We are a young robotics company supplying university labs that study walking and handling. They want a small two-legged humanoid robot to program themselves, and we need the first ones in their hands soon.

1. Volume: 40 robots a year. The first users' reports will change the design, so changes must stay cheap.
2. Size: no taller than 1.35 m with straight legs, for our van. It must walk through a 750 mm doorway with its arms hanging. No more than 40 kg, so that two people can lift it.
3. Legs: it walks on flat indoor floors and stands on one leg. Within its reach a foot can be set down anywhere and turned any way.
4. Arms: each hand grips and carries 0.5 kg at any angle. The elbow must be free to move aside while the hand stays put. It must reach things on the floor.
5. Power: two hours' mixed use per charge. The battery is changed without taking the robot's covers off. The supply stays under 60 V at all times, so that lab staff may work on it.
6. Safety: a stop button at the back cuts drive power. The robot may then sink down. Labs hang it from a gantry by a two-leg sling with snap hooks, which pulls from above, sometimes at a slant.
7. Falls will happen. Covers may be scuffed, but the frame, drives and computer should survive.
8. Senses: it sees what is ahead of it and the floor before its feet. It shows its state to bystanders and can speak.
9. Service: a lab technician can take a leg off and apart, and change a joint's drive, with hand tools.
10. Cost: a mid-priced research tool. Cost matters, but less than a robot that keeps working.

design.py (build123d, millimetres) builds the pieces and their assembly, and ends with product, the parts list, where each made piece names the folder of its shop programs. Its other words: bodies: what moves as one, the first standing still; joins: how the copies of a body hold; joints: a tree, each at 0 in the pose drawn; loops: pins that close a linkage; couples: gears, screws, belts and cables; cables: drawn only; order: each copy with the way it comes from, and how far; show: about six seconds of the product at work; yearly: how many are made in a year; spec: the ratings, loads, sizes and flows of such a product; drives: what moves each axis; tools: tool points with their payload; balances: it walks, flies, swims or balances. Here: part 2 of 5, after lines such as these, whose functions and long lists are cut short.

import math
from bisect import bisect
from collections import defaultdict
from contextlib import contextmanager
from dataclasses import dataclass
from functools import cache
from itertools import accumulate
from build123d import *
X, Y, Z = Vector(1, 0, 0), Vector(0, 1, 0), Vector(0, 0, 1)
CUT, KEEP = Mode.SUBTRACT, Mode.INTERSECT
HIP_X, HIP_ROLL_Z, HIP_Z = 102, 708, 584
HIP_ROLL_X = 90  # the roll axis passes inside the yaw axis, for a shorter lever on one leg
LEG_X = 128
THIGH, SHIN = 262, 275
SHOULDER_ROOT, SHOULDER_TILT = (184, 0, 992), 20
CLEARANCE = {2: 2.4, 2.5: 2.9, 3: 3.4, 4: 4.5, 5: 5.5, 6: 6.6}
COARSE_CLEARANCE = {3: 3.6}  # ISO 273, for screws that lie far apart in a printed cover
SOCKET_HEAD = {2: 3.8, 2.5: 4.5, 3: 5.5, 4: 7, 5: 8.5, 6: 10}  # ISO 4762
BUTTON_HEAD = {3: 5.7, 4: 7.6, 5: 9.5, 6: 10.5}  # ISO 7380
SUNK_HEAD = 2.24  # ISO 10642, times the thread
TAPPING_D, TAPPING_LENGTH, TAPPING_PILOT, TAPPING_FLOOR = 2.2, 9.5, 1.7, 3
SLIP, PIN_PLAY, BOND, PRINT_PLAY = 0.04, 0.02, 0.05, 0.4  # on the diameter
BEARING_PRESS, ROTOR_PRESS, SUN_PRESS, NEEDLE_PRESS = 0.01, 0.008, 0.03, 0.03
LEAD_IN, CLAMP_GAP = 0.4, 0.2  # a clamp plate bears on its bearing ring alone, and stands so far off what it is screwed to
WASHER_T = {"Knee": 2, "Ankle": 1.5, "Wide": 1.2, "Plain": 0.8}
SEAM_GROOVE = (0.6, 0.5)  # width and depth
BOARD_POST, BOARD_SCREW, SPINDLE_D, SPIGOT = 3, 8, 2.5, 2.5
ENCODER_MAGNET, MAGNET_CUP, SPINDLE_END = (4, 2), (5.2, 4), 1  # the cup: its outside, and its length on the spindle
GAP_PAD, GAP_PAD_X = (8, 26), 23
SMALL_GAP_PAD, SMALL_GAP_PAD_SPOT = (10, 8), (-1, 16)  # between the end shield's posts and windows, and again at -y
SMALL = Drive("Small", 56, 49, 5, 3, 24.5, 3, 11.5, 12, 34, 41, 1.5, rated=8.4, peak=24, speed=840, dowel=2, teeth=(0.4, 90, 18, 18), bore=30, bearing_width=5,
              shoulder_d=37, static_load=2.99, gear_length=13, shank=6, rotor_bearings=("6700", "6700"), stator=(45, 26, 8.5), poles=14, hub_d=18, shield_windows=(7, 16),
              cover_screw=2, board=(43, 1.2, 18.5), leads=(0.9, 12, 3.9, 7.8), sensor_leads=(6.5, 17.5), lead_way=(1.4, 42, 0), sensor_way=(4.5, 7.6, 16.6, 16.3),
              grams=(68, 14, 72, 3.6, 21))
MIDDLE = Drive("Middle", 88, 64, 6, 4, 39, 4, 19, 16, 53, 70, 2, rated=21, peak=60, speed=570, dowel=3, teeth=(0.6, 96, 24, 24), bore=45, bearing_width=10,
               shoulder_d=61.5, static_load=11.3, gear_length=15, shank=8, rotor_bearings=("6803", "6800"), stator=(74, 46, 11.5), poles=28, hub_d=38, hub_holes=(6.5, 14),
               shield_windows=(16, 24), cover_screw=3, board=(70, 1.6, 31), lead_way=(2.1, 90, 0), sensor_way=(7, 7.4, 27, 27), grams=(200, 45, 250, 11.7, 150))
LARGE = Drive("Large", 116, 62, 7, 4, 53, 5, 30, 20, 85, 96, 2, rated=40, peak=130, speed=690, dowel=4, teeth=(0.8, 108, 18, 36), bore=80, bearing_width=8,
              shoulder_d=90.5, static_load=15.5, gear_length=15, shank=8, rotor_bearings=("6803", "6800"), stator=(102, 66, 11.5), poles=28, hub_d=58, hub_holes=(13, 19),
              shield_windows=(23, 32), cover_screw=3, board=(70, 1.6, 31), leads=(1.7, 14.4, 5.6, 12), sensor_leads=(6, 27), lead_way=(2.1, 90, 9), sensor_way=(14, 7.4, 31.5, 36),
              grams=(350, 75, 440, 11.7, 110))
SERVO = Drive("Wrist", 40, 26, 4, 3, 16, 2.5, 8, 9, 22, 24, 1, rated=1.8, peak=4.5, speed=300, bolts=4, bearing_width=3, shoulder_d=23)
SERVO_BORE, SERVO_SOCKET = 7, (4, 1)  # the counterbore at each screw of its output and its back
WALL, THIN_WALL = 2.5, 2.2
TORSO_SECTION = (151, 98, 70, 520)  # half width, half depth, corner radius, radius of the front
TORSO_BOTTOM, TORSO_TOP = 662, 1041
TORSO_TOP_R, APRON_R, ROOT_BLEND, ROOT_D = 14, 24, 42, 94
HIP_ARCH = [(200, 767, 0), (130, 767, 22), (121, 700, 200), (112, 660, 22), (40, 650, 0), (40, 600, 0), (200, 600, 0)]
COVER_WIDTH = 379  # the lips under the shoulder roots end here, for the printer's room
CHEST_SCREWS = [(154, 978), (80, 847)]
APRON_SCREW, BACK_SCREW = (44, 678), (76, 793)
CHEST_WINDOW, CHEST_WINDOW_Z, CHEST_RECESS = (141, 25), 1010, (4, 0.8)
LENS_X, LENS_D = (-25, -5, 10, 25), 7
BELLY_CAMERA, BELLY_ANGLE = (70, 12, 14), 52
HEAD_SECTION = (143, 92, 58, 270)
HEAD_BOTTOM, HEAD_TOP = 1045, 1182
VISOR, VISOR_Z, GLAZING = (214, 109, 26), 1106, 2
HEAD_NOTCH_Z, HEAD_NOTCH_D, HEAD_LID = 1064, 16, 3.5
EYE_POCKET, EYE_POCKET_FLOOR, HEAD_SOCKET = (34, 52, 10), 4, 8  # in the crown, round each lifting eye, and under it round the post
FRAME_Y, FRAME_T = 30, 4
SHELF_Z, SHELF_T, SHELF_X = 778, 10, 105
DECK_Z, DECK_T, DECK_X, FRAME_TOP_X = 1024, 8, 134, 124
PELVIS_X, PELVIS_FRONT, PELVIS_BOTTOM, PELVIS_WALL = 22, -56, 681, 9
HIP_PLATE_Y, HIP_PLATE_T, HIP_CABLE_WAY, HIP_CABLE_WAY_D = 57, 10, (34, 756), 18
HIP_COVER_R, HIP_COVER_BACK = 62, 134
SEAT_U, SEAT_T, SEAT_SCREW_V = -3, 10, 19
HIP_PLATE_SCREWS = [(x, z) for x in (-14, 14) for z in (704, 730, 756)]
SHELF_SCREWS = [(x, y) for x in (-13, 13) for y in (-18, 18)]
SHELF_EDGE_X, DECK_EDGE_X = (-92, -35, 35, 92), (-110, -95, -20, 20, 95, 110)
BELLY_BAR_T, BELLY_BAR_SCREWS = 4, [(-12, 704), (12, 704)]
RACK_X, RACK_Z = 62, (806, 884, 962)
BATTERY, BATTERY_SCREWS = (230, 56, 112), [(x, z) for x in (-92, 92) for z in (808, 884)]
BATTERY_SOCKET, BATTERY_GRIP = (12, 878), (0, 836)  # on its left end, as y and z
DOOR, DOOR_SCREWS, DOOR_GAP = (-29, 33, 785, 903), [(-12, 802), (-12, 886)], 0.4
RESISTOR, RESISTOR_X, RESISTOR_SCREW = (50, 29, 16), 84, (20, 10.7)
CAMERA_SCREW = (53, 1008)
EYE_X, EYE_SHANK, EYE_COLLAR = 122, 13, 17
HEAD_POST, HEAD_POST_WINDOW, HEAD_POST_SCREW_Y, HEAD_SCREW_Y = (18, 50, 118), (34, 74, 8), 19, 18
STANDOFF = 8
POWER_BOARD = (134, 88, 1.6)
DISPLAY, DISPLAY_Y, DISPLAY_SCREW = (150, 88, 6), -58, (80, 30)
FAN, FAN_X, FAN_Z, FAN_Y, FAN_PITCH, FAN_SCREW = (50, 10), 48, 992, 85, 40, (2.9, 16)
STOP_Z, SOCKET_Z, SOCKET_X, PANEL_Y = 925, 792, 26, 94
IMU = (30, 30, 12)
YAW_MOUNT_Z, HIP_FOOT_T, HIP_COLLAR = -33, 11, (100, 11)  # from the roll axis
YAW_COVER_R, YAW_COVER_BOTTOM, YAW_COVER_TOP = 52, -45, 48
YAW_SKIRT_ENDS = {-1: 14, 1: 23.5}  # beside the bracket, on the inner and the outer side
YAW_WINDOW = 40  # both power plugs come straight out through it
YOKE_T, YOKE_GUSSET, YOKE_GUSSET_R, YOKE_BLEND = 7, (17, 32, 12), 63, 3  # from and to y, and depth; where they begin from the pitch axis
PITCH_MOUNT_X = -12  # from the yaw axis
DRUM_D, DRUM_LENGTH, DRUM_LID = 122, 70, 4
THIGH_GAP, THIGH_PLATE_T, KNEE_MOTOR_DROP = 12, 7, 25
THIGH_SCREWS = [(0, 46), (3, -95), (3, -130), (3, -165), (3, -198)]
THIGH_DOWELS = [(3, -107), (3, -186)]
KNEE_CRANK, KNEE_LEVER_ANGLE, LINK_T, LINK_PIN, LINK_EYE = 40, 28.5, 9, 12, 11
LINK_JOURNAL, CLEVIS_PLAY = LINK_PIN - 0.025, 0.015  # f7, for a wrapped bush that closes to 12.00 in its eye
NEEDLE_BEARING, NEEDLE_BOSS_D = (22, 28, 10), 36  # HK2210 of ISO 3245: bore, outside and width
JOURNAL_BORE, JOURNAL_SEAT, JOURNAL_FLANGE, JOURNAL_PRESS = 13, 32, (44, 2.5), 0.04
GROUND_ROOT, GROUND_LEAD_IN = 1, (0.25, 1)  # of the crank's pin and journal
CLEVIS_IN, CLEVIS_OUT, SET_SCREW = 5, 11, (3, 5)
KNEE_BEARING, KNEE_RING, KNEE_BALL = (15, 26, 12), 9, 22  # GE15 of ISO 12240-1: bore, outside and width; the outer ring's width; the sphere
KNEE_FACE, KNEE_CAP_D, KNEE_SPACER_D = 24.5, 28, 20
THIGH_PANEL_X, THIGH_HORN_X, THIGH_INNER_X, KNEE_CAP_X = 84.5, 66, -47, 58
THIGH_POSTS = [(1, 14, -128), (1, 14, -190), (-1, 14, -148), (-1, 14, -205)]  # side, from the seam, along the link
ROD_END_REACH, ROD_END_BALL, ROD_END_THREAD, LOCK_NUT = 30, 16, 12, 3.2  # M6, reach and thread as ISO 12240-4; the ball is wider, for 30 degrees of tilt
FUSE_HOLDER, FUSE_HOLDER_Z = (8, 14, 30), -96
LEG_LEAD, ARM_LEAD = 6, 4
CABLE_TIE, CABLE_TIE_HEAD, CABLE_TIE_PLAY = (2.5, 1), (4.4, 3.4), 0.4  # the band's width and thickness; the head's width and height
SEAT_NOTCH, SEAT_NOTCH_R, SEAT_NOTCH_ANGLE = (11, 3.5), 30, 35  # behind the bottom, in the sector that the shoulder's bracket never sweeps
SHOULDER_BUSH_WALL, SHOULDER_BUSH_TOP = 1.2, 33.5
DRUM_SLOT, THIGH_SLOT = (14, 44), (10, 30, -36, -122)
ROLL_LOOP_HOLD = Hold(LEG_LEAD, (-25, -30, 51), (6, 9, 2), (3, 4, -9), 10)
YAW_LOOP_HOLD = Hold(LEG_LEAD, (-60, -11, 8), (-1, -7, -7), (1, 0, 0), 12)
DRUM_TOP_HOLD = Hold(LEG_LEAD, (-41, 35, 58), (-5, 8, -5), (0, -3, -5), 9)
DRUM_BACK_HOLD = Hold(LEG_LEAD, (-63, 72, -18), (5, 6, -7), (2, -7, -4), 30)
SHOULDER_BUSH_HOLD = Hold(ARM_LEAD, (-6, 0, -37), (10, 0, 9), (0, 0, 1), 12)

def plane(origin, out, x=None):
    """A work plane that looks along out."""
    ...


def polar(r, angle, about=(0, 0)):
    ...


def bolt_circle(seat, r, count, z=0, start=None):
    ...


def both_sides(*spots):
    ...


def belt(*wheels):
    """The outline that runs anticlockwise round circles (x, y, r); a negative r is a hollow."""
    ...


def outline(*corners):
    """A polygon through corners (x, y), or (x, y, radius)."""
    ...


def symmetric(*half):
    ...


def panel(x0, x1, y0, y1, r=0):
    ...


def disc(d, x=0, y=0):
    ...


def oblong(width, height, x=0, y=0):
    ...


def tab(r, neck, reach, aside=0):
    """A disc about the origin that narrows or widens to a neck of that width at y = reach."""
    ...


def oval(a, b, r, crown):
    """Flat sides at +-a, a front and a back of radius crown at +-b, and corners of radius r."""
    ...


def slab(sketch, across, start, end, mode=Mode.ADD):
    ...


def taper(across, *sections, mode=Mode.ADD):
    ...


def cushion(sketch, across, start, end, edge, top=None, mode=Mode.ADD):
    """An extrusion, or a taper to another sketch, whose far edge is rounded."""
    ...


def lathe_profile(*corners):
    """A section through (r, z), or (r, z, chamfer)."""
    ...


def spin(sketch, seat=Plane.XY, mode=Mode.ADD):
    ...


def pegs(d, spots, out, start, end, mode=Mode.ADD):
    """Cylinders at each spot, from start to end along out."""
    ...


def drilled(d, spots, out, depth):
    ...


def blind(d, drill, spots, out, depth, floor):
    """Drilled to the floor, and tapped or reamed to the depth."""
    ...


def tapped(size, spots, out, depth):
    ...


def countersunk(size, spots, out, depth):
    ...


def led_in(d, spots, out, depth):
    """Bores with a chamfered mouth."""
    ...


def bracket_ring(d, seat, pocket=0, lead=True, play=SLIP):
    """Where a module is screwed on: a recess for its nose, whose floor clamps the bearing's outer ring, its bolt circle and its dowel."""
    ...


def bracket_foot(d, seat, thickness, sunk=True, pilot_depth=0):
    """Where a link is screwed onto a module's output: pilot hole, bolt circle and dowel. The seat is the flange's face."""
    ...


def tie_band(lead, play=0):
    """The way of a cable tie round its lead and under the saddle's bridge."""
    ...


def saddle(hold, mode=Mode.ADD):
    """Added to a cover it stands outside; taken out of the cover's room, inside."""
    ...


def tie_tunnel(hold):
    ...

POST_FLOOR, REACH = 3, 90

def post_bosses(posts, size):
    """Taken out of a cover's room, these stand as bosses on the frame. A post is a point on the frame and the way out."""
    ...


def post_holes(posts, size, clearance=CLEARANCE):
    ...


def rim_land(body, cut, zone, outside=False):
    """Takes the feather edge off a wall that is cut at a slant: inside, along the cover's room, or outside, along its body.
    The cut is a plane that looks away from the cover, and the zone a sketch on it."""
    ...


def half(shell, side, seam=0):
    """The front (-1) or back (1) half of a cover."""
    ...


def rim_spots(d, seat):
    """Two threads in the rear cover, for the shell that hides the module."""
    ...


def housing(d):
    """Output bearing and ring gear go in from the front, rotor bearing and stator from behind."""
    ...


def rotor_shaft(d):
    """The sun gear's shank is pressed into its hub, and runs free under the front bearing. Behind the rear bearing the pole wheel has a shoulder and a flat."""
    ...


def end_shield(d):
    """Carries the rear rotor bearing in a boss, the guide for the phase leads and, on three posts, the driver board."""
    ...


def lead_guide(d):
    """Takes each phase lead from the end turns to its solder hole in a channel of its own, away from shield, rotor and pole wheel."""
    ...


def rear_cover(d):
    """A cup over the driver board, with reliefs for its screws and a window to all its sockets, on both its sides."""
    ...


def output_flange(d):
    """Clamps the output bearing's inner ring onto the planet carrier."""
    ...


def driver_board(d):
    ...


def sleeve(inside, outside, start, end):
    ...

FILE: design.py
def make_gap_pad():
    """Takes the heat of the large board's transistors to the end shield."""
    width, length = GAP_PAD
    with BuildPart() as part:
        slab(panel(GAP_PAD_X - width / 2, GAP_PAD_X + width / 2, -length / 2, length / 2), "z", 0, BOARD_POST)
    return part.part


def make_small_gap_pad():
    """Two of them do the same for the small board."""
    width, length = SMALL_GAP_PAD
    with BuildPart() as part:
        slab(panel(-width / 2, width / 2, -length / 2, length / 2), "z", 0, BOARD_POST)
    return part.part


def make_encoder_magnet():
    """Magnetised across its diameter. z = 0 is the spindle's end."""
    d, length = ENCODER_MAGNET
    with BuildPart() as part:
        slab(disc(d), "z", -length, 0)
    return part.part


def make_magnet_cup():
    """Centres the encoder's magnet on the spindle, inside the rotor shaft."""
    (d, depth), (outside, length), bore = ENCODER_MAGNET, MAGNET_CUP, (SPINDLE_D + BOND) / 2
    with BuildPart() as part:
        spin(outline((bore, length), (outside / 2, length), (outside / 2, -depth), (d / 2 + BOND, -depth), (d / 2 + BOND, 0), (bore, 0)))
    return part.part


def servo_threads(z, out):
    spots = bolt_circle(Plane.XY, SERVO.out_r, SERVO.bolts, z)
    drilled(SERVO.out_screw, spots, out, 7)
    drilled(SERVO_SOCKET[0], spots, out, SERVO_SOCKET[1])


def make_servo_case():
    d = SERVO
    with BuildPart() as part:
        spin(lathe_profile((SERVO_BORE / 2, -d.length), (d.od / 2, -d.length, 1), (d.od / 2, 0, 0.3), (d.nose_d / 2, 0), (d.nose_d / 2, d.proud), (d.flange_d / 2 + 0.03, d.proud),
                           (d.flange_d / 2 + 0.03, -6), (SERVO_BORE / 2, -6)))
        slab(panel(-d.od, 6 - d.od / 2, -5.5, 5.5, 1), "z", -d.length, 6 - d.length, CUT)  # its two sockets
        drilled(d.screw, bolt_circle(Plane.XY, d.mount_r, d.bolts), Z, 2 * d.screw + 1)
        servo_threads(-d.length, -Z)
    return part.part


def make_servo_output():
    d = SERVO
    with BuildPart() as part:
        spin(lathe_profile((0, -5.95), (d.flange_d / 2, -5.95), (d.flange_d / 2, d.face), (d.pilot / 2 - SLIP, d.face), (d.pilot / 2 - SLIP, d.face + SPIGOT, LEAD_IN), (0, d.face + SPIGOT)))
        servo_threads(d.face, Z)
        drilled(SERVO_BORE, [(0, 0, d.face + SPIGOT)], Z, d.length)
    return part.part


def make_small_housing():
    return housing(SMALL)


def make_small_rotor_shaft():
    return rotor_shaft(SMALL)


def make_small_end_shield():
    return end_shield(SMALL)


def make_small_lead_guide():
    return lead_guide(SMALL)


def make_small_rear_cover():
    return rear_cover(SMALL)


def make_small_output_flange():
    return output_flange(SMALL)


def make_middle_housing():
    return housing(MIDDLE)


def make_middle_rotor_shaft():
    return rotor_shaft(MIDDLE)


def make_middle_end_shield():
    return end_shield(MIDDLE)


def make_middle_lead_guide():
    return lead_guide(MIDDLE)


def make_middle_rear_cover():
    return rear_cover(MIDDLE)


def make_middle_output_flange():
    return output_flange(MIDDLE)


def make_large_housing():
    return housing(LARGE)


def make_large_rotor_shaft():
    return rotor_shaft(LARGE)


def make_large_end_shield():
    return end_shield(LARGE)


def make_large_lead_guide():
    return lead_guide(LARGE)


def make_large_rear_cover():
    return rear_cover(LARGE)


def make_large_output_flange():
    return output_flange(LARGE)


def make_small_driver_board():
    return driver_board(SMALL)


def make_large_driver_board():
    return driver_board(LARGE)


# ================================================================ standard parts
def screw(head, size, length):
    """A screw with a "socket", "button", "countersunk" or "tapping" head; its shank points to -z."""
    r, tip = size / 2, 0.12 * size
    shank = [(0, -length), (r - tip, -length), (r, tip - length)]
    with BuildPart() as part:
        if head == "countersunk":
            top = 0
            spin(outline(*shank, (r, r - SUNK_HEAD * r), (SUNK_HEAD * r, 0), (0, 0)))
        elif head == "socket":
            top, rim = size, SOCKET_HEAD[size] / 2
            spin(lathe_profile(*shank, (r, 0), (rim, 0), (rim, top, 0.1 * size), (0, top)))
        else:
            top, rim = (0.55 * size, BUTTON_HEAD[size] / 2) if head == "button" else (0.83 * size, 0.95 * size)
            spin(outline(*shank, (r, 0), (rim, 0), (rim, 0.2 * top), (0.8 * rim, 0.65 * top), (0.45 * rim, top), (0, top)))
        key = (0.8 if head == "socket" else 0.62) * size
        slab(outline(*[polar(key / math.sqrt(3), 60 * k) for k in range(6)]), "z", top - 0.45 * size, top, CUT)
    return part.part


def make_set_screw():
    """ISO 4026, with a flat point."""
    size, length = SET_SCREW
    with BuildPart() as part:
        spin(lathe_profile((0, -length), (size / 2, -length, 0.5), (size / 2, 0, 0.3), (0, 0)))
        slab(hexagon(size / 2), "z", -2, 0, CUT)
    return part.part


def dowel(d, length):
    with BuildPart() as part:
        spin(lathe_profile((0, 0), (d / 2, 0, 0.3), (d / 2, length, 0.3), (0, length)))
    return part.part


def hexagon(across_flats):
    return outline(*[polar(across_flats / math.sqrt(3), 60 * k) for k in range(6)])


def make_lock_nut():
    with BuildPart() as part:
        slab(hexagon(10), "z", 0, LOCK_NUT)
        slab(disc(6), "z", 0, LOCK_NUT, CUT)
    return part.part


def make_standoff():
    with BuildPart() as part:
        slab(hexagon(5.5), "z", 0, STANDOFF)
        slab(disc(3), "z", -FRAME_T, 0)
        drilled(3, [(0, 0, STANDOFF)], Z, 6)
    return part.part


def make_rod_end_housing():
    """The ball's centre is the origin, its bolt lies along z and the rod along x."""
    with BuildPart() as part:
        slab(disc(21), "z", -3, 3)
        spin(lathe_profile((0, 9), (2.9, 9), (2.9, 13), (5, 18), (5, ROD_END_REACH), (0, ROD_END_REACH)), plane((0, 0, 0), X))
        Sphere(ROD_END_BALL / 2 + 0.03, mode=CUT)
        drilled(6, [(ROD_END_REACH, 0, 0)], X, ROD_END_THREAD + 1)
    return part.part


def make_rod_end_ball():
    r = ROD_END_BALL / 2
    with BuildPart() as part:
        Sphere(r)
        slab(disc(9), "z", -r, r)
        slab(disc(6.05), "z", -r, r, CUT)
    return part.part


def make_link_bush():
    return sleeve(LINK_PIN + SLIP, LINK_PIN + 2 + SLIP, -4, 4)


def make_needle_bearing():
    """The cup with its needles."""
    bore, outside, width = NEEDLE_BEARING
    return sleeve(bore + 0.03, outside, 0, width)


def cable_tie(lead):
    """Drawn tight, with its tail cut off."""
    width, height = CABLE_TIE_HEAD
    with BuildPart() as part:
        slab(tie_band(lead), "z", -CABLE_TIE[0] / 2, CABLE_TIE[0] / 2)
        slab(panel(-width / 2, width / 2, lead / 2, lead / 2 + height, 0.5), "z", -width / 2, width / 2)
    return part.part


def make_leg_cable_tie():
    return cable_tie(LEG_LEAD)


def make_arm_cable_tie():
    return cable_tie(ARM_LEAD)


def make_plain_washer():
    return sleeve(4.3, 9, 0, WASHER_T["Plain"])  # ISO 7089, M4


def make_wide_washer():
    return sleeve(5.3, 15, 0, WASHER_T["Wide"])  # DIN 9021, M5


# ================================================================ torso frame
SHOULDER = Pos(SHOULDER_ROOT) * Rot(0, -SHOULDER_TILT, 0)  # x along the shoulder's pitch axis
HIP_ROLL_SEAT = plane((HIP_ROLL_X, HIP_PLATE_Y + LARGE.ring, HIP_ROLL_Z), -Y, X)
SHOULDER_SEAT = plane((SEAT_U - SMALL.ring, 0, 0), X, Z)
HIP_BUSH = plane((HIP_CABLE_WAY[0], HIP_PLATE_Y + HIP_PLATE_T, HIP_CABLE_WAY[1]), Y).location
SHOULDER_BUSH = Rot(SEAT_NOTCH_ANGLE, 0, 0)
FRAME_FACE = FRAME_Y + FRAME_T


def on_shoulder(u, v):
    """Where a point of the shoulder's frame lies, as seen from the front."""
    spot = (SHOULDER * Pos(u, 0, v)).position
    return spot.X, spot.Z


def across(spots, y):
    return [(x, y, z) for x, z in spots]


def level(spots, z):
    return [(x, y, z) for x, y in spots]


def beside(spots, x):
    return [(x, y, z) for y, z in spots]


SEAT_EDGE = [(SEAT_U - SEAT_T / 2, v) for v in (-SEAT_SCREW_V, SEAT_SCREW_V)]
SHELF_EDGE = [(x, SHELF_Z + SHELF_T / 2) for x in SHELF_EDGE_X]
DECK_EDGE = [(x, DECK_Z + DECK_T / 2) for x in DECK_EDGE_X]
SEAT_SCREWS = both_sides(*[on_shoulder(*spot) for spot in SEAT_EDGE])
POWER_SEAT = plane((0, FRAME_FACE + STANDOFF, (RACK_Z[0] + RACK_Z[1]) / 2), Y, -X)
IMU_SCREWS = [(0, -IMU[1] / 2 - 4), (0, IMU[1] / 2 + 4)]
HEAD_POST_TOP = DECK_Z + DECK_T + HEAD_POST[2]
HEAD_POST_SCREWS, HEAD_SCREWS = [both_sides((EYE_X, -y), (EYE_X, y)) for y in (HEAD_POST_SCREW_Y, HEAD_SCREW_Y)]
RESISTOR_SCREWS = [(RESISTOR_X + way * RESISTOR_SCREW[0], way * RESISTOR_SCREW[1]) for way in (-1, 1)]


def make_hip_plate():
    """Carries both hip roll modules."""
    back, r = HIP_PLATE_Y + HIP_PLATE_T, LARGE.od / 2 + 1
    with BuildPart() as part:
        slab(belt((-HIP_ROLL_X, HIP_ROLL_Z, r), (0, PELVIS_BOTTOM - 60, -60), (HIP_ROLL_X, HIP_ROLL_Z, r), (30, SHELF_Z - 12, 10), (-30, SHELF_Z - 12, 10)), "y", HIP_PLATE_Y, back)
        for side in (-1, 1):
            bracket_ring(LARGE, plane((side * HIP_ROLL_X, HIP_ROLL_SEAT.origin.Y, HIP_ROLL_Z), -Y, X * side), HIP_PLATE_T - LARGE.ring)
        drilled(CLEARANCE[5], across(HIP_PLATE_SCREWS, back), Y, HIP_PLATE_T)
        drilled(HIP_CABLE_WAY_D, across(both_sides(HIP_CABLE_WAY), back), Y, HIP_PLATE_T)
    return part.part


def make_pelvis_block():
    """A ring between the two hips, with the inertial unit on its floor."""
    w = PELVIS_WALL
    with BuildPart() as part:
        slab(panel(PELVIS_FRONT, HIP_PLATE_Y, PELVIS_BOTTOM, SHELF_Z, 3), "x", -PELVIS_X, PELVIS_X)
        slab(panel(PELVIS_FRONT + w, HIP_PLATE_Y - w, PELVIS_BOTTOM + w, SHELF_Z - w, 10.5), "x", -PELVIS_X, PELVIS_X, CUT)
        drilled(5, across(HIP_PLATE_SCREWS, HIP_PLATE_Y), Y, w)
        drilled(5, level(SHELF_SCREWS, SHELF_Z), Z, w)
        drilled(4, across(BELLY_BAR_SCREWS, PELVIS_FRONT), -Y, w)
        drilled(CLEARANCE[3], level(IMU_SCREWS, PELVIS_BOTTOM), -Z, w)
    return part.part


def make_belly_bar():
    """Holds the bottom of the chest cover."""
    x, z = APRON_SCREW
    with BuildPart() as part:
        slab(belt((-x, z, 7), (x, z, 7), (*BELLY_BAR_SCREWS[1], 8), (*BELLY_BAR_SCREWS[0], 8)), "y", PELVIS_FRONT - BELLY_BAR_T, PELVIS_FRONT)
        drilled(CLEARANCE[4], across(BELLY_BAR_SCREWS, PELVIS_FRONT), Y, BELLY_BAR_T)
        drilled(3, across(both_sides(APRON_SCREW), PELVIS_FRONT), Y, BELLY_BAR_T)
    return part.part


def make_shelf():
    """Joins the frame plates to the pelvis; the battery stands on it."""
    top = SHELF_Z + SHELF_T
    with BuildPart() as part:
        slab(panel(-SHELF_X, SHELF_X, -FRAME_Y, FRAME_Y, 3), "z", SHELF_Z, top)
        for side in (-1, 1):
            slab(panel(side * 44, side * 84, -21, 21, 8), "z", SHELF_Z, top, CUT)
            tapped(4, across(SHELF_EDGE, side * FRAME_Y), Y * side, 8)
        countersunk(5, level(SHELF_SCREWS, top), Z, SHELF_T)
    return part.part


def make_deck():
    """Joins the frame plates at the top, and carries the head's posts and the brake resistor."""
    top = DECK_Z + DECK_T
    with BuildPart() as part:
        slab(panel(-DECK_X, DECK_X, -FRAME_Y, FRAME_Y, 3), "z", DECK_Z, top)
        slab(panel(-56, 56, -16, 16, 8), "z", DECK_Z, top, CUT)
        for side in (-1, 1):
            tapped(4, across(DECK_EDGE, side * FRAME_Y), Y * side, 8)
        drilled(3, level(RESISTOR_SCREWS, top), Z, DECK_T)
        drilled(CLEARANCE[6], level(HEAD_POST_SCREWS, top), Z, DECK_T)
    return part.part


def make_head_post():
    """Stands on the deck inside the head. It carries a lifting eye at the crown, and takes a blow on the head down to the frame."""
    (thickness, width, height), (window, rise, r) = HEAD_POST, HEAD_POST_WINDOW
    with BuildPart() as part:
        slab(panel(-width / 2, width / 2, 0, height, 1), "x", -thickness / 2, thickness / 2)
        slab(panel(-window / 2, window / 2, (height - rise) / 2, (height + rise) / 2, r), "x", -thickness / 2, thickness / 2, CUT)
        tapped(6, [(0, side * HEAD_POST_SCREW_Y, 0) for side in (-1, 1)], -Z, 14)
        tapped(6, [(0, 0, height)], Z, EYE_SHANK + 2)
        tapped(4, [(0, side * HEAD_SCREW_Y, height) for side in (-1, 1)], Z, 9)
    return part.part


def frame_outline():
    """The outline of a frame plate, and its windows."""
    edge = symmetric((SHELF_X, SHELF_Z, 4), (SHELF_X, 925, 25), (*on_shoulder(SEAT_U, -25), 4), (*on_shoulder(SEAT_U, 25), 4), (FRAME_TOP_X, DECK_Z + DECK_T + 2, 10))
    windows = [panel(-50, 50, 798, 874, 10), panel(-50, 50, 894, 996, 10)]
    return edge, windows + [outline((side * 74, 930, 8), (side * 138, 972, 8), (side * 130, 1012, 8), (side * 74, 1012, 8)) for side in (-1, 1)]


def make_frame_plate():
    """The same plate stands before and behind the battery."""
    edge, windows = frame_outline()
    with BuildPart() as part:
        slab(edge, "y", FRAME_Y, FRAME_FACE)
        for window in windows:
            slab(window, "y", FRAME_Y, FRAME_FACE, CUT)
        countersunk(4, across(SHELF_EDGE + DECK_EDGE + SEAT_SCREWS, FRAME_FACE), Y, FRAME_T)
        drilled(CLEARANCE[4], across(BATTERY_SCREWS, FRAME_FACE), Y, FRAME_T)
        drilled(3, across(both_sides(*CHEST_SCREWS, BACK_SCREW, CAMERA_SCREW, *[(RACK_X, z) for z in RACK_Z]), FRAME_FACE), Y, FRAME_T)
    return part.part


def seat_notch(inset=0):
    width, r = SEAT_NOTCH
    return panel(inset - width / 2, width / 2 - inset, -ROOT_D / 2, -SEAT_NOTCH_R - inset, r - inset)


def make_shoulder_seat():
    """Stands between the tips of the frame plates, with the shoulder pitch module behind it. The arm's lead takes the rear one of its two notches."""
    with BuildPart() as part:
        slab(belt((FRAME_Y - 2, -23, 2), (FRAME_Y - 2, 23, 2), (0, 0, 36.5), (2 - FRAME_Y, 23, 2), (2 - FRAME_Y, -23, 2), (0, 0, 36.5)), "x", SEAT_U - SEAT_T, SEAT_U)
        bracket_ring(SMALL, SHOULDER_SEAT, SEAT_T - SMALL.ring)
        for side in (-1, 1):
            slab(Rot(0, 0, side * SEAT_NOTCH_ANGLE) * seat_notch(), "x", SEAT_U - SEAT_T, SEAT_U, CUT)
            tapped(4, across(SEAT_EDGE, side * FRAME_Y), Y * side, 5)
    return part.part

def make_shoulder_bush():
    """Lines the seat's notch. Its saddle aims the arm's lead at the pitch axis."""
    (width, r), back = SEAT_NOTCH, SEAT_U - SEAT_T
    side = (width - PRINT_PLAY) / 2
    with BuildPart() as part:
        slab(panel(-side, side, -SHOULDER_BUSH_TOP, -SEAT_NOTCH_R), "x", back, SEAT_U)
        slab(seat_notch(SHOULDER_BUSH_WALL), "x", back, SEAT_U, CUT)
        saddle(SHOULDER_BUSH_HOLD)
        slab(panel(-side, side, -ROOT_D / 2, -SEAT_NOTCH_R, r), "x", back, SEAT_U, KEEP)
        tie_tunnel(SHOULDER_BUSH_HOLD)
    return part.part


def make_camera_mount():
    """Holds the depth camera close behind the chest window."""
    x, z = CAMERA_SCREW
    with BuildPart() as part:
        slab(oblong(2 * x + 14, 16, 0, z), "y", -FRAME_FACE - 4, -FRAME_FACE)
        slab(oblong(62, 16, 0, z), "y", -FRAME_FACE - 30, -FRAME_FACE)
        slab(oblong(30, 10, 0, z), "y", -FRAME_FACE - 30, -FRAME_FACE, CUT)
        drilled(CLEARANCE[3], across(both_sides(CAMERA_SCREW), -FRAME_FACE), Y, 4)
        post_holes([(spot, Y) for spot in CAMERA_BACK], 3)
    return part.part


CAMERA_BACK = across(both_sides((22.5, CAMERA_SCREW[1])), -FRAME_FACE - 30)  # the camera's two M3 threads are 45 apart


# ================================================================ equipment
def rack_spots(*rows):
    return both_sides(*[(RACK_X, RACK_Z[row]) for row in rows])


def racked(rows, side, width, bottom, top, depth):
    """A cased unit on a flange, which is screwed to the front (-1) or rear (1) frame plate."""
    face, heights = side * FRAME_FACE, [RACK_Z[row] for row in rows]
    with BuildPart() as part:
        slab(panel(-RACK_X - 5, RACK_X + 5, min(heights) - 6, max(heights) + 6, 3), "y", face, face + side * 2)
        cushion(panel(-width / 2, width / 2, bottom, top, 6), "y", face, face + side * depth, 2)
        drilled(CLEARANCE[3], across(rack_spots(*rows), face), Y * -side, 2)
    return part.part


def make_computer():
    return racked((1, 2), -1, 110, 870, 980, 44)


def make_bus_interface():
    return racked((0,), -1, 104, 794, 846, 20)


def make_converter():
    return racked((2,), 1, 104, 944, 1000, 24)


def make_battery():
    """It slides out to the left, by the grip on that end; its socket is beside the grip."""
    width, depth, height = BATTERY
    y, z = BATTERY_GRIP
    with BuildPart() as part:
        cushion(panel(-width / 2, width / 2, FRAME_Y - depth, FRAME_Y, 4), "z", SHELF_Z + SHELF_T, SHELF_Z + SHELF_T + height, 3)
        slab(panel(width / 2 - 10, width / 2 + 26, z - 28, z + 28, 8), "y", y - 4, y + 4)
        slab(panel(width / 2, width / 2 + 20, z - 22, z + 22, 4), "y", y - 4, y + 4, CUT)
        slab(oblong(8.5, 16, *BATTERY_SOCKET), "x", width / 2 - 8, width / 2, CUT)  # for an XT60 plug
        drilled(4, across(BATTERY_SCREWS, FRAME_Y), Y, 8)
        drilled(3, beside(DOOR_SCREWS, width / 2), X, 6)
    return part.part


def make_brake_resistor():
    length, width, height = RESISTOR
    with BuildPart() as part:
        slab(panel(RESISTOR_X - length / 2, RESISTOR_X + length / 2, -width / 2, width / 2, 1), "z", DECK_Z - 2.5, DECK_Z)
        slab(panel(-7.5, 7.5, DECK_Z - height, DECK_Z - 1, 2), "x", RESISTOR_X - length / 2, RESISTOR_X + length / 2)
        drilled(3.2, level(RESISTOR_SCREWS, DECK_Z), Z, 2.5)
    return part.part


def make_power_board():
    width, height, thickness = POWER_BOARD
    rise = (RACK_Z[1] - RACK_Z[0]) / 2
    with BuildPart() as part:
        slab(panel(-width / 2, width / 2, -height / 2, height / 2, 3), "z", 0, thickness)
        drilled(3.2, level(both_sides((RACK_X, -rise), (RACK_X, rise)), 0), -Z, thickness)
    return part.part


def make_inertial_unit():
    floor = PELVIS_BOTTOM + PELVIS_WALL
    with BuildPart() as part:
        cushion(panel(-IMU[0] / 2, IMU[0] / 2, -IMU[1] / 2 - 8, IMU[1] / 2 + 8, 3), "z", floor, floor + IMU[2], 1)
        drilled(3, level(IMU_SCREWS, floor), -Z, 6)
    return part.part


def make_depth_camera():
    back = CAMERA_BACK[0][1]
    with BuildPart() as part:
        cushion(oblong(90, 25, 0, CHEST_WINDOW_Z), "y", back, back - 25, 2)
        drilled(3, CAMERA_BACK, Y, 4)
        drilled(LENS_D, across([(x, CHEST_WINDOW_Z) for x in LENS_X], back - 25), -Y, 1)
    return part.part


BELLY = Plane((0, APRON_R - TORSO_SECTION[1], TORSO_BOTTOM + APRON_R), x_dir=X, z_dir=(0, *polar(1, 180 + BELLY_ANGLE))).offset(APRON_R)


def make_belly_camera():
    with BuildPart() as part:
        slab(oblong(*BELLY_CAMERA[:2]), BELLY, -BELLY_CAMERA[2], -0.8)
        drilled(6, [BELLY.from_local_coords((x, 0, -0.8)) for x in (-22, 0, 22)], BELLY.z_dir, 0.6)
    return part.part


DISPLAY_SCREWS = both_sides(*[(DISPLAY_SCREW[0], VISOR_Z + side * DISPLAY_SCREW[1]) for side in (-1, 1)])


def make_display():
    width, height, depth = DISPLAY
    with BuildPart() as part:
        slab(panel(-DISPLAY_SCREW[0] - 4, DISPLAY_SCREW[0] + 4, VISOR_Z - height / 2, VISOR_Z + height / 2, 8), "y", DISPLAY_Y - 2, DISPLAY_Y)
        slab(panel(-width / 2, width / 2, VISOR_Z - height / 2, VISOR_Z + height / 2, 1), "y", DISPLAY_Y - depth, DISPLAY_Y)
        drilled(2.5, across(DISPLAY_SCREWS, DISPLAY_Y), Y, 2)
    return part.part


def make_loudspeaker():
    with BuildPart() as part:
        spin(outline((0, 3), (16, 0), (20, 0), (20, 3), (10, 9), (10, 16), (0, 16)))
    return part.part


def fan_spots(seat, z=0):
    return bolt_circle(seat, FAN_PITCH / math.sqrt(2), 4, z)


def make_fan():
    size, depth = FAN
    with BuildPart() as part:
        slab(panel(-size / 2, size / 2, -size / 2, size / 2, 4), "z", 0, depth)
        spin(panel(11, size / 2 - 1.5, 0, depth), mode=CUT)
        for angle in range(0, 360, 60):
            slab(outline(polar(10, angle), polar(size / 2 - 1, angle + 15), polar(size / 2 - 1, angle + 45), polar(10, angle + 35)), "z", 4, 5.5)
        drilled(4.3, fan_spots(Plane.XY), -Z, depth)
    return part.part


def panel_part(*outside):
    """A switch or socket for a 16 mm panel hole; z = 0 is the panel's face."""
    with BuildPart() as part:
        spin(outline((0, -28), (7, -28), (7, -14), (8, -14), (8, 0), *outside))
    return part.part


def make_stop_button():
    return panel_part((11, 0), (11, 6), (6, 6), (6, 11), (15, 11), (15, 18, 5), (0, 19))


def make_power_button():
    return panel_part((9.5, 0), (9, 2), (6, 2), (6, 3), (0, 3))


def make_charging_socket():
    return panel_part((9.5, 0), (9.5, 6), (6.5, 6), (6.5, -4), (0, -4))


def make_panel_nut():
    with BuildPart() as part:
        slab(hexagon(19), "z", 0, 3)
        slab(disc(16), "z", 0, 3, CUT)
    return part.part


def make_fuse_holder():
    """On the forearm frame's inner face, with both leads at its top."""
    (depth, width, length), face = FUSE_HOLDER, FOREARM_NECK[0]
    with BuildPart() as part:
        cushion(panel(-width / 2, width / 2, FUSE_HOLDER_Z - length, FUSE_HOLDER_Z, 1.5), "x", face, face - depth, 1)
    return part.part


def make_lifting_eye():
    """DIN 580, M6. A snap hook goes through it from the front."""
    with BuildPart() as part:
        spin(lathe_profile((0, -EYE_SHANK), (3, -EYE_SHANK, 0.5), (3, 0), (EYE_COLLAR / 2, 0), (EYE_COLLAR / 2, 5), (5, 7), (0, 7)))
        add(Solid.make_torus(11, 3, plane((0, 0, 17), Y)))
    return part.part


# ================================================================ torso covers and head
def torso_body(wall=0):
    root = Plane(SHOULDER * Rot(0, 90, 0))
    with BuildPart() as body:
        slab(oval(*[size - wall for size in TORSO_SECTION]), "z", TORSO_BOTTOM + wall, TORSO_TOP + 140)
        fillet(body.edges().group_by(Axis.Z)[0], APRON_R - wall)
        add(Solid.make_cone(ROOT_D / 2 + 7 - wall, ROOT_D / 2 - 5 - wall, 170, root.offset(-100)))
        fillet([e for e in body.edges() if e.geom_type == GeomType.BSPLINE and e.center().Z > SHELF_Z], ROOT_BLEND + wall)
        slab(panel(-200, 200, -200, 200), root, -wall, 150, CUT)
        split(bisect_by=Plane.XY.offset(TORSO_TOP - wall), keep=Keep.BOTTOM)
        fillet(body.faces().sort_by(Axis.Z)[-1].edges(), TORSO_TOP_R - wall)
        split(bisect_by=Plane.YZ)
        mirror(about=Plane.YZ)
    return body.part


def crown(section, inset):
    """The cylinder of which a cover's front is a part."""
    return disc(2 * (section[3] - inset), 0, section[3] - section[1])


def behind_front(sketch, section, start, end):
    """What lies under the sketch, between two depths below a cover's curved front."""
    with BuildPart() as layer:
        slab(sketch, "y", -section[1] - 5, -30)
        slab(crown(section, start), "z", 0, 1300, KEEP)
        slab(crown(section, end), "z", 0, 1300, CUT)
    return layer.part


def pane(sketch, section):
    """A window, bent to the curve of the cover that it is set in."""
    outer = behind_front(sketch, section, 0, 1).faces().filter_by(GeomType.CYLINDER).sort_by(SortBy.AREA)[-2:].sort_by(Axis.Y)[0]
    with BuildPart() as part:
        thicken(outer, -GLAZING)
    return part.part


def chest_window_outline(grow=0):
    return oblong(CHEST_WINDOW[0] + 2 * grow, CHEST_WINDOW[1] + 2 * grow, 0, CHEST_WINDOW_Z)


def chest_pane_outline():
    """With an aperture before each lens of the depth camera."""
    return Face(chest_window_outline().wire(), [disc(LENS_D, x, CHEST_WINDOW_Z).wire() for x in LENS_X])


def visor_outline(grow=0):
    width, height, r = VISOR
    return panel(-width / 2 - grow, width / 2 + grow, VISOR_Z - height / 2 - grow, VISOR_Z + height / 2 + grow, r + grow)


def torso_posts(side):
    low = (APRON_SCREW, PELVIS_FRONT - BELLY_BAR_T) if side < 0 else (BACK_SCREW, FRAME_FACE)
    return [(spot, Y * side) for spot in across(both_sides(*CHEST_SCREWS), side * FRAME_FACE) + across(both_sides(low[0]), low[1])]


FAN_SEATS = [plane((side * FAN_X, FAN_Y, FAN_Z), -Y) for side in (-1, 1)]
PANEL_SPOTS = across([(0, STOP_Z), (SOCKET_X, SOCKET_Z), (-SOCKET_X, SOCKET_Z)], PANEL_Y)  # stop button, power button, charging socket
PANEL_T = 4
DOOR_POSTS = [(spot, X) for spot in beside(DOOR_SCREWS, BATTERY[0] / 2)]


def belly_outline(grow):
    return oblong(BELLY_CAMERA[0] + grow, BELLY_CAMERA[1] + grow)


def door_outline(grow=0):
    front, back, bottom, top = DOOR
    return panel(front - grow, back + grow, bottom - grow, top + grow, 4 + grow)


@cache
def torso_shell():
    posts = torso_posts(-1) + torso_posts(1) + DOOR_POSTS
    with BuildPart() as room:
        add(torso_body(WALL))
        post_bosses(posts, 3)
        pegs(12, across(BATTERY_SCREWS, FRAME_FACE), Y, 5, REACH, CUT)  # tubes that lead a key to the battery's screws
        add(behind_front(chest_window_outline(CHEST_RECESS[0] + 2), TORSO_SECTION, 0, GLAZING + 2), mode=CUT)
        slab(belly_outline(5), BELLY, -BELLY_CAMERA[2] - 2, 0, CUT)
        for seat in FAN_SEATS:
            slab(panel(-FAN[0] / 2, FAN[0] / 2, -FAN[0] / 2, FAN[0] / 2, 4), seat, -15, 0, CUT)
        pegs(30, PANEL_SPOTS, Y, -PANEL_T, 10, CUT)
    with BuildPart() as shell:
        add(torso_body())
        add(room.part, mode=CUT)
        for side in (-1, 1):
            slab(outline(*[(side * x, z, r) for x, z, r in HIP_ARCH]), "y", -120, 120, CUT)
            slab(panel(-60, 60, 900, 1000), "x", side * COVER_WIDTH / 2, side * 220, CUT)
            root = Plane(SHOULDER * Rot(0, 90, 0))
            pegs(ROOT_D - 8, [(side * root.origin.X, 0, root.origin.Z)], Vector(side * root.z_dir.X, 0, root.z_dir.Z), -WALL - 0.5, 1, CUT)
        slab(panel(-140, 140, PELVIS_FRONT - 8, HIP_PLATE_Y + 14), "z", 600, TORSO_BOTTOM + 8, CUT)
        slab(panel(-200, 200, 40, 120), "z", 600, HIP_ROLL_Z + HIP_COVER_R + 1.5, CUT)  # the hip cover takes over here
        slab(panel(-DECK_X - 4, DECK_X + 4, -FRAME_Y, FRAME_Y, 12), "z", DECK_Z + DECK_T, TORSO_TOP + 1, CUT)
        pegs(8, across(BATTERY_SCREWS, FRAME_FACE), Y, 0, REACH, CUT)
        post_holes(posts, 3, COARSE_CLEARANCE)
    return shell.part


def torso_half(side):
    with BuildPart() as cover:
        add(half(torso_shell(), side))
        slab(door_outline(DOOR_GAP), "x", BATTERY[0] / 2 - 1, 200, CUT)
    return cover.part


def make_chest_cover():
    with BuildPart() as cover:
        add(torso_half(-1))
        add(behind_front(chest_window_outline(CHEST_RECESS[0]), TORSO_SECTION, -1, CHEST_RECESS[1]), mode=CUT)
        add(behind_front(chest_window_outline(0.4), TORSO_SECTION, -1, GLAZING), mode=CUT)
        slab(oblong(96, 19, 0, CHEST_WINDOW_Z), "y", -110, -80, CUT)
        slab(belly_outline(PRINT_PLAY), BELLY, -BELLY_CAMERA[2], 5, CUT)
        slab(belly_outline(-4), BELLY, -BELLY_CAMERA[2] - 3, 0, CUT)  # leaves a ledge for the camera to be bonded on
    return cover.part


def make_back_cover():
    """With two fan grilles and flats for stop button, power button and charging socket."""
    with BuildPart() as cover:
        add(torso_half(1))
        for seat in FAN_SEATS:
            for rise, width in ((0, 46), (-7, 44), (7, 44), (-14, 34), (14, 34)):
                slab(oblong(width, 4.5, 0, rise), seat, -15, 1, CUT)
            drilled(2.2, fan_spots(seat), seat.z_dir, FAN_SCREW[1] - FAN[1] + 1)
        pegs(24, PANEL_SPOTS, Y, 0, 10, CUT)
        drilled(16.3, PANEL_SPOTS, Y, PANEL_T)
    return cover.part


def make_battery_door():
    """In the left side, and screwed to the battery's end."""
    with BuildPart() as door:
        add(torso_shell())
        slab(door_outline(), "x", BATTERY[0] / 2 - 1, 200, KEEP)
    return door.part


def hip_cover_posts():
    return [(Vector(side * spot.X, spot.Y, spot.Z), Y) for spot in rim_spots(LARGE, HIP_ROLL_SEAT) for side in (-1, 1)]


def make_hip_cover():
    """A bumper over both hip roll modules, their plugs and the legs' harnesses. It stands on the modules' rims."""
    front = HIP_PLATE_Y + HIP_PLATE_T + 0.5
    shape = lambda wall: oblong(2 * (HIP_ROLL_X + HIP_COVER_R - wall), 2 * (HIP_COVER_R - wall), 0, HIP_ROLL_Z)
    with BuildPart() as room:
        cushion(shape(WALL), "y", front, HIP_COVER_BACK - WALL, 4)
        post_bosses(hip_cover_posts(), 3)
    with BuildPart() as cover:
        cushion(shape(0), "y", front, HIP_COVER_BACK, 4 + WALL)
        add(room.part, mode=CUT)
        slab(panel(-44, 44, front - 10, 90, 6), "z", HIP_ROLL_Z + HIP_COVER_R - WALL - 1, HIP_ROLL_Z + HIP_COVER_R + 1, CUT)  # for the harnesses
        post_holes(hip_cover_posts(), 3)
    return cover.part


SPEAKER_SEAT = plane((0, HEAD_SECTION[1] - 5, VISOR_Z), -Y)


def head_outline(inset=0):
    return oval(*[size - inset for size in HEAD_SECTION])


def make_head_shell():
    """A drum; display and loudspeaker go in through the visor's opening. It sits on two posts, which its floor and a socket under each pocket of the crown hold."""
    (length, width, r), (thickness, depth, _), floor, mouth = EYE_POCKET, HEAD_POST, HEAD_POST_TOP + EYE_POCKET_FLOOR, HEAD_POST_TOP - HEAD_SOCKET
    pocket = lambda side, grow: Pos(side * EYE_X, 0) * panel(-length / 2 - grow, length / 2 + grow, -width / 2 - grow, width / 2 + grow, r + grow)
    post = lambda side, play: Pos(side * EYE_X, 0) * panel(-(thickness + play) / 2, (thickness + play) / 2, -(depth + play) / 2, (depth + play) / 2)
    notch = lambda side, grow: disc(HEAD_NOTCH_D + 2 * grow, side * HEAD_SECTION[0], HEAD_NOTCH_Z)
    with BuildPart() as room:
        slab(head_outline(WALL), "z", HEAD_BOTTOM + WALL, HEAD_TOP - WALL)
        fillet(room.edges().group_by(Axis.Z)[0], 2)
        add(behind_front(visor_outline(3), HEAD_SECTION, 0, GLAZING + 2), mode=CUT)
        for side in (-1, 1):
            slab(panel(side * (DISPLAY_SCREW[0] - 3.5), side * (DISPLAY_SCREW[0] + 3.5), DISPLAY_Y, DISPLAY_Y + 10), "z", HEAD_BOTTOM, HEAD_TOP, CUT)
            slab(pocket(side, WALL), "z", mouth, HEAD_TOP, CUT)
            slab(notch(side, WALL), "y", -60, 60, CUT)
        slab(disc(46), SPEAKER_SEAT, -10, 3, CUT)
    with BuildPart() as shell:
        slab(head_outline(), "z", HEAD_BOTTOM, HEAD_TOP)
        fillet(shell.edges().group_by(Axis.Z)[0], 4)
        fillet(shell.edges().group_by(Axis.Z)[-1], 1.5)
        slab(Face(head_outline(-1).wire(), [head_outline(SEAM_GROOVE[1]).wire()]), "z", HEAD_TOP - HEAD_LID, HEAD_TOP - HEAD_LID + SEAM_GROOVE[0], CUT)
        add(room.part, mode=CUT)
        add(behind_front(visor_outline(0.4), HEAD_SECTION, -1, GLAZING), mode=CUT)
        add(behind_front(visor_outline(-5), HEAD_SECTION, -1, GLAZING + 3), mode=CUT)
        drilled(TAPPING_PILOT, across(DISPLAY_SCREWS, DISPLAY_Y), -Y, 8.5)
        slab(disc(40 + PRINT_PLAY), SPEAKER_SEAT, 0, 4, CUT)
        drilled(3, [SPEAKER_SEAT.origin, *bolt_circle(SPEAKER_SEAT, 6, 6), *bolt_circle(SPEAKER_SEAT, 12, 12)], -Y, 10)
        slab(panel(-50, 50, -16, 16, 10), "z", HEAD_BOTTOM - 1, HEAD_BOTTOM + 4, CUT)
        for side in (-1, 1):
            slab(pocket(side, 0), "z", floor, HEAD_TOP + 1, CUT)
            slab(post(side, PRINT_PLAY), "z", HEAD_BOTTOM - 1, HEAD_POST_TOP, CUT)
            for z in (HEAD_BOTTOM, mouth):
                taper("z", (post(side, PRINT_PLAY + 2), z), (post(side, PRINT_PLAY), z + 1), mode=CUT)
            slab(notch(side, 0), "y", -60, 60, CUT)
        drilled(EYE_COLLAR + 1, level(both_sides((EYE_X, 0)), floor), Z, EYE_POCKET_FLOOR)
        drilled(CLEARANCE[4], level(HEAD_SCREWS, floor), Z, EYE_POCKET_FLOOR)
    return shell.part


def make_visor():
    return pane(visor_outline(), HEAD_SECTION)


def make_chest_window():
    return pane(chest_pane_outline(), TORSO_SECTION)


# ================================================================ hips
HIP_FOOT = plane((HIP_ROLL_X - HIP_X, HIP_ROLL_SEAT.origin.Y - LARGE.face, 0), -Y, Z)
YAW_SEAT = plane((0, 0, YAW_MOUNT_Z), -Z, X)
YOKE_TOP = HIP_ROLL_Z + YAW_MOUNT_Z - MIDDLE.face - HIP_Z
YOKE_FOOT = plane((0, 0, YOKE_TOP), -Z, X)
PITCH_SEAT = plane((PITCH_MOUNT_X, 0, 0), X, -Y)


def hip_ring_outline(grow=0):
    return tab(MIDDLE.od / 2 + 1 + grow, HIP_COLLAR[0] + 2 * grow, HIP_FOOT.origin.Y, HIP_FOOT.origin.X / 2)


def make_left_hip_bracket():
    """From the roll module's output to the yaw module. A collar behind that takes the leg's pitch torque round the corner."""
    (roll, back, _), floor, collar, r = HIP_FOOT.origin, YAW_MOUNT_Z - MIDDLE.ring, HIP_COLLAR[1], LARGE.out_r + 7
    with BuildPart() as part:
        slab(hip_ring_outline(), "z", floor, YAW_MOUNT_Z + collar)
        slab(panel(-60, 60, -60, 18), "z", YAW_MOUNT_Z, 0, CUT)
        slab(panel(roll - 29.5, roll + 29.5, 0, back - HIP_FOOT_T, 8.5), "z", YAW_MOUNT_Z, 0, CUT)  # the collar is notched for the two lowest screws
        slab(Pos(roll, 0) * tab(r, 2 * r, floor), "y", back - HIP_FOOT_T, back)
        bracket_ring(MIDDLE, YAW_SEAT, collar)
        bracket_foot(LARGE, HIP_FOOT, HIP_FOOT_T)
    return part.part


def make_left_yaw_cover():
    r, bottom, back, collar = YAW_COVER_R, YAW_COVER_BOTTOM, HIP_FOOT.origin.Y - HIP_FOOT_T - 0.4, YAW_MOUNT_Z + HIP_COLLAR[1] + 1
    rim = [(spot, Z) for spot in rim_spots(MIDDLE, YAW_SEAT)]
    profile = lambda wall: outline((0, bottom - wall), (r - 5 - wall, bottom - wall), (r - wall, bottom + 7, 20), (r - wall, YAW_COVER_TOP - wall, 32 - wall), (0, YAW_COVER_TOP - wall))
    with BuildPart() as room:
        spin(profile(THIN_WALL))
        pegs(MIDDLE.od + 3, [(0, 0, bottom)], Z, -1, 20)
        post_bosses(rim, 3)
    with BuildPart() as cover:
        spin(profile(0))
        for hold in (ROLL_LOOP_HOLD, YAW_LOOP_HOLD):
            saddle(hold)
            tie_tunnel(hold)
        add(room.part, mode=CUT)
        slab(panel(-r, r, bottom - 1, LARGE.out_r + 8), "y", back, r + 1, CUT)
        rim_land(room.part, plane((0, back, 0), Y, -X), panel(-r, r, collar - 1, YAW_COVER_TOP).cut(panel(-5, 5, 0, YAW_COVER_TOP)))
        slab(hip_ring_outline(0.8), "z", bottom - 1, collar, CUT)
        for side, end in YAW_SKIRT_ENDS.items():
            slab(outline((end, collar), (end, bottom + 11), (end - 11, bottom - 1), (r, bottom - 1), (r, collar)), "x", 0, side * r, CUT)
        slab(panel(-YAW_WINDOW / 2, YAW_WINDOW / 2, 16, 60, 3), "x", -r - 1, -30, CUT)
        post_holes(rim, 3)
    return cover.part


def yoke_gussets():
    """They follow the drum, and run out into the ring with a round root."""
    near, far, depth = YOKE_GUSSET
    root = PITCH_MOUNT_X
    with BuildPart() as gussets:
        spin(outline((YOKE_GUSSET_R - YOKE_BLEND - 1, root + 1), (YOKE_GUSSET_R - YOKE_BLEND - 1, root), (YOKE_GUSSET_R, root, YOKE_BLEND), (YOKE_GUSSET_R, root - depth),
                     (100, root - depth), (100, root + 1)), plane((0, 0, 0), X))
        slab(panel(-far, far, 0, YOKE_TOP), "x", root - depth, root, KEEP)
        slab(panel(-near, near, 0, YOKE_TOP - YOKE_T, 3.5), "x", root - depth, root, CUT)
    return gussets.part


def make_hip_yoke():
    """From the yaw module's output down to the pitch module. Two gussets take the leg's roll moment round the corner."""
    inner, outer, under, (_, far, depth) = PITCH_MOUNT_X, PITCH_MOUNT_X + LARGE.ring, YOKE_TOP - YOKE_T, YOKE_GUSSET
    with BuildPart() as part:
        slab(belt((0, 0, LARGE.od / 2 + 1.5), (far, under, 0), (-far, under, 0)), "x", inner, outer)
        slab(belt((0, 0, 24.5), (outer, far, 0), (inner - depth, far, 0), (inner - depth, -far, 0), (outer, -far, 0)), "z", under, YOKE_TOP)
        add(yoke_gussets())
        bracket_ring(LARGE, PITCH_SEAT)
        drilled(LARGE.dowel + 0.02, bolt_circle(PITCH_SEAT, LARGE.mount_r, 1, LARGE.ring, 180), X, LARGE.ring)  # for the dowel on the right side
        bracket_foot(MIDDLE, YOKE_FOOT, YOKE_T, sunk=False, pilot_depth=SPIGOT + 1)
    return part.part


def make_drum_cover():
    """It is turned over for the right hip, so it has each saddle above and below."""
    rim = [(spot, -X) for spot in rim_spots(LARGE, PITCH_SEAT)]
    with BuildPart() as saddles:
        for hold in (DRUM_TOP_HOLD, DRUM_BACK_HOLD):
            saddle(hold)
            tie_tunnel(hold)
        mirror(about=Plane.XY)
    with BuildPart() as room:
        slab(disc(DRUM_D - 2 * THIN_WALL), "x", PITCH_MOUNT_X - DRUM_LENGTH + THIN_WALL, PITCH_MOUNT_X)
        post_bosses(rim, 3)
    with BuildPart() as cover:
        cushion(disc(DRUM_D), "x", PITCH_MOUNT_X - 0.5, PITCH_MOUNT_X - DRUM_LENGTH, 2.5)
        spin(panel(DRUM_D / 2 - SEAM_GROOVE[1], DRUM_D, DRUM_LID - SEAM_GROOVE[0], DRUM_LID), plane((PITCH_MOUNT_X - DRUM_LENGTH, 0, 0), X), CUT)
        slab(oblong(*DRUM_SLOT, PITCH_MOUNT_X - LARGE.length + 4, 0), "y", 50, DRUM_D, CUT)  # for the cables
        add(saddles.part)
        add(room.part, mode=CUT)
        post_holes(rim, 3)
    return cover.part


# ================================================================ thighs
THIGH_FOOT = plane((HIP_X + PITCH_MOUNT_X + LARGE.face - LEG_X, 0, 0), X, Y)
THIGH_FACE = THIGH_GAP + THIGH_PLATE_T
KNEE_SEAT = plane((THIGH_FACE, 0, -KNEE_MOTOR_DROP), -X, Z)
THIGH_HUB_R, KNEE_BOSS_R = 42, 22
CRANK_T = THIGH_GAP - 1 - CLEVIS_IN
LEVER = polar(KNEE_CRANK, 90 + KNEE_LEVER_ANGLE)  # the link's pin on the shin, as y and z
KNEE_LIP = KNEE_FACE - (KNEE_BEARING[2] + KNEE_RING) / 2  # each bearing's outer ring stands against a lip
HUB_FLOOR = THIGH_FOOT.origin.X + THIGH_PLATE_T
PIN_END, JOURNAL_END = CRANK_T + LINK_T + 1, THIGH_GAP - 1 - HUB_FLOOR - 0.5  # from the knee module's output


def thigh_posts(side):
    return [((way * THIGH_FACE, side * y, z), X * way) for way, y, z in THIGH_POSTS]


def thigh_rim():
    """Where each half of the cover is screwed to the knee module."""
    return [(THIGH_PANEL_X, spot.Y, spot.Z) for spot in rim_spots(LARGE, KNEE_SEAT)]


def knee_bearing_seat(side):
    axis, outside, face = [(0, 0, -THIGH)], KNEE_BEARING[1], KNEE_LIP + KNEE_RING
    pegs(outside + 10, axis, X * side, THIGH_FACE, face)
    led_in(outside - BEARING_PRESS, [(side * face, 0, -THIGH)], X * side, KNEE_RING)
    pegs(outside - 3, axis, X * side, THIGH_GAP, KNEE_LIP, CUT)


def hub_pocket():
    """For the screws to the hip's output, round the boss of the knee crank's bearing."""
    pocket, boss = disc(2 * THIGH_HUB_R - 7), disc(NEEDLE_BOSS_D, 0, -KNEE_MOTOR_DROP)
    crescent = pocket.cut(boss).faces()[0]
    return crescent.fillet_2d(8.5, [v for v in crescent.vertices() if max(v.distance_to(own.wire()) for own in (pocket, boss)) < 0.01])


def thigh_outline(*top):
    return belt(*top, (-170, -170, -150), (0, -THIGH, KNEE_BOSS_R), (170, -170, -150))

def make_left_thigh_frame():
    """Screwed to the hip's output. Its spine and top post carry the outer plate on two dowels, and its hub the far bearing of the knee crank."""
    hub, top = THIGH_FOOT.origin.X, THIGH_SCREWS[0]
    with BuildPart() as part:
        slab(thigh_outline((0, 0, THIGH_HUB_R), (*top, 8), (0, 0, THIGH_HUB_R)), "x", -THIGH_FACE, -THIGH_GAP)
        slab(disc(2 * THIGH_HUB_R), "x", hub, -THIGH_FACE)
        slab(hub_pocket(), "x", HUB_FLOOR, -THIGH_GAP, CUT)
        led_in(NEEDLE_BEARING[1] - NEEDLE_PRESS, [(-THIGH_GAP, 0, -KNEE_MOTOR_DROP)], X, -THIGH_GAP - HUB_FLOOR)
        slab(disc(12, *top), "x", -THIGH_GAP, THIGH_GAP)
        slab(belt((*THIGH_SCREWS[1], 5.5), (*THIGH_SCREWS[-1], 5.5)), "x", -THIGH_GAP, THIGH_GAP)
        slab(disc(28, 0, -64), "x", -THIGH_FACE, -THIGH_GAP, CUT)
        bracket_foot(LARGE, THIGH_FOOT, THIGH_PLATE_T, pilot_depth=SPIGOT + 0.5)
        knee_bearing_seat(-1)
        tapped(5, beside(THIGH_SCREWS, THIGH_GAP), X, 11)
        blind(LARGE.dowel - BEARING_PRESS, LARGE.dowel - 0.2, beside(THIGH_DOWELS, THIGH_GAP), X, LARGE.ring, LARGE.ring + 0.8)
        drilled(3, [spot for side in (-1, 1) for spot, out in thigh_posts(side) if out.X < 0], -X, THIGH_PLATE_T)
    return part.part


def make_left_thigh_plate():
    """Carries the knee module and the outer knee bearing."""
    motor = (0, -KNEE_MOTOR_DROP, LARGE.od / 2 + 0.5)
    with BuildPart() as part:
        slab(thigh_outline(motor, (*THIGH_SCREWS[0], 8), motor), "x", THIGH_GAP, THIGH_FACE)
        bracket_ring(LARGE, KNEE_SEAT)
        knee_bearing_seat(1)
        countersunk(5, beside(THIGH_SCREWS, THIGH_FACE), X, THIGH_PLATE_T)
        drilled(LARGE.dowel + PIN_PLAY, beside(THIGH_DOWELS, THIGH_FACE), X, THIGH_PLATE_T)
        drilled(3, [spot for side in (-1, 1) for spot, out in thigh_posts(side) if out.X > 0], X, THIGH_PLATE_T)
    return part.part


def ground_stub(d, end, stock):
    """The outline of a hardened stub on the knee crank's face, from its root to its end. It has this stock a side until it is ground with its lead-in."""
    r, (inset, length) = d / 2 + stock, GROUND_LEAD_IN
    return [(r, CRANK_T, GROUND_ROOT), *([(r, end)] if stock else [(r, end - length), (r - inset, end)])]


def make_knee_crank(stock=0):
    """On the knee module's output, with its pin toward -x."""
    pin, foot, (flange, flange_t) = (-KNEE_CRANK, 0), LINK_PIN / 2 + 2 * GROUND_ROOT, JOURNAL_FLANGE
    with BuildPart() as part:
        slab(belt((0, 0, LARGE.out_r + 7), (*pin, 10)), "z", 0, CRANK_T)
        spin(outline((0, 0), (foot, 0), (foot, CRANK_T), *ground_stub(LINK_JOURNAL, PIN_END, stock), (0, PIN_END)), plane((*pin, 0), Z))
        bracket_foot(LARGE, Plane.XY, CRANK_T)
        slab(disc(flange + 0.4), "z", 0, flange_t, CUT)
        led_in(JOURNAL_SEAT, [(0, 0, flange_t)], -Z, CRANK_T)
        tapped(5, [(*pin, PIN_END)], Z, 10)
    return part.part


def make_crank_journal(stock=0):
    """Pressed through the knee crank, which clamps its flange on the module's output. It runs in the thigh frame, so that the link is borne on both sides."""
    bore, pilot, seat, (flange, flange_t) = JOURNAL_BORE / 2, LARGE.pilot / 2, (JOURNAL_SEAT + JOURNAL_PRESS) / 2, JOURNAL_FLANGE
    with BuildPart() as part:
        spin(outline((bore, SPIGOT + 0.5), (pilot, SPIGOT + 0.5, 0.5), (pilot, LEAD_IN), (pilot + LEAD_IN, 0), (flange / 2, 0), (flange / 2, flange_t), (seat, flange_t, 0.5), (seat, CRANK_T),
                     *ground_stub(NEEDLE_BEARING[0], JOURNAL_END, stock), (bore, JOURNAL_END)))
    return part.part


def make_lever_pin(stock=0):
    """Case-hardened; it has this stock a side until it is ground."""
    r, edge = LINK_JOURNAL / 2 + stock, LEAD_IN + stock
    with BuildPart() as part:
        spin(lathe_profile((0, 0), (r, 0, edge), (r, 2 * CLEVIS_OUT, edge), (0, 2 * CLEVIS_OUT)))
    return part.part


KNEE_LINK = THIGH - KNEE_MOTOR_DROP
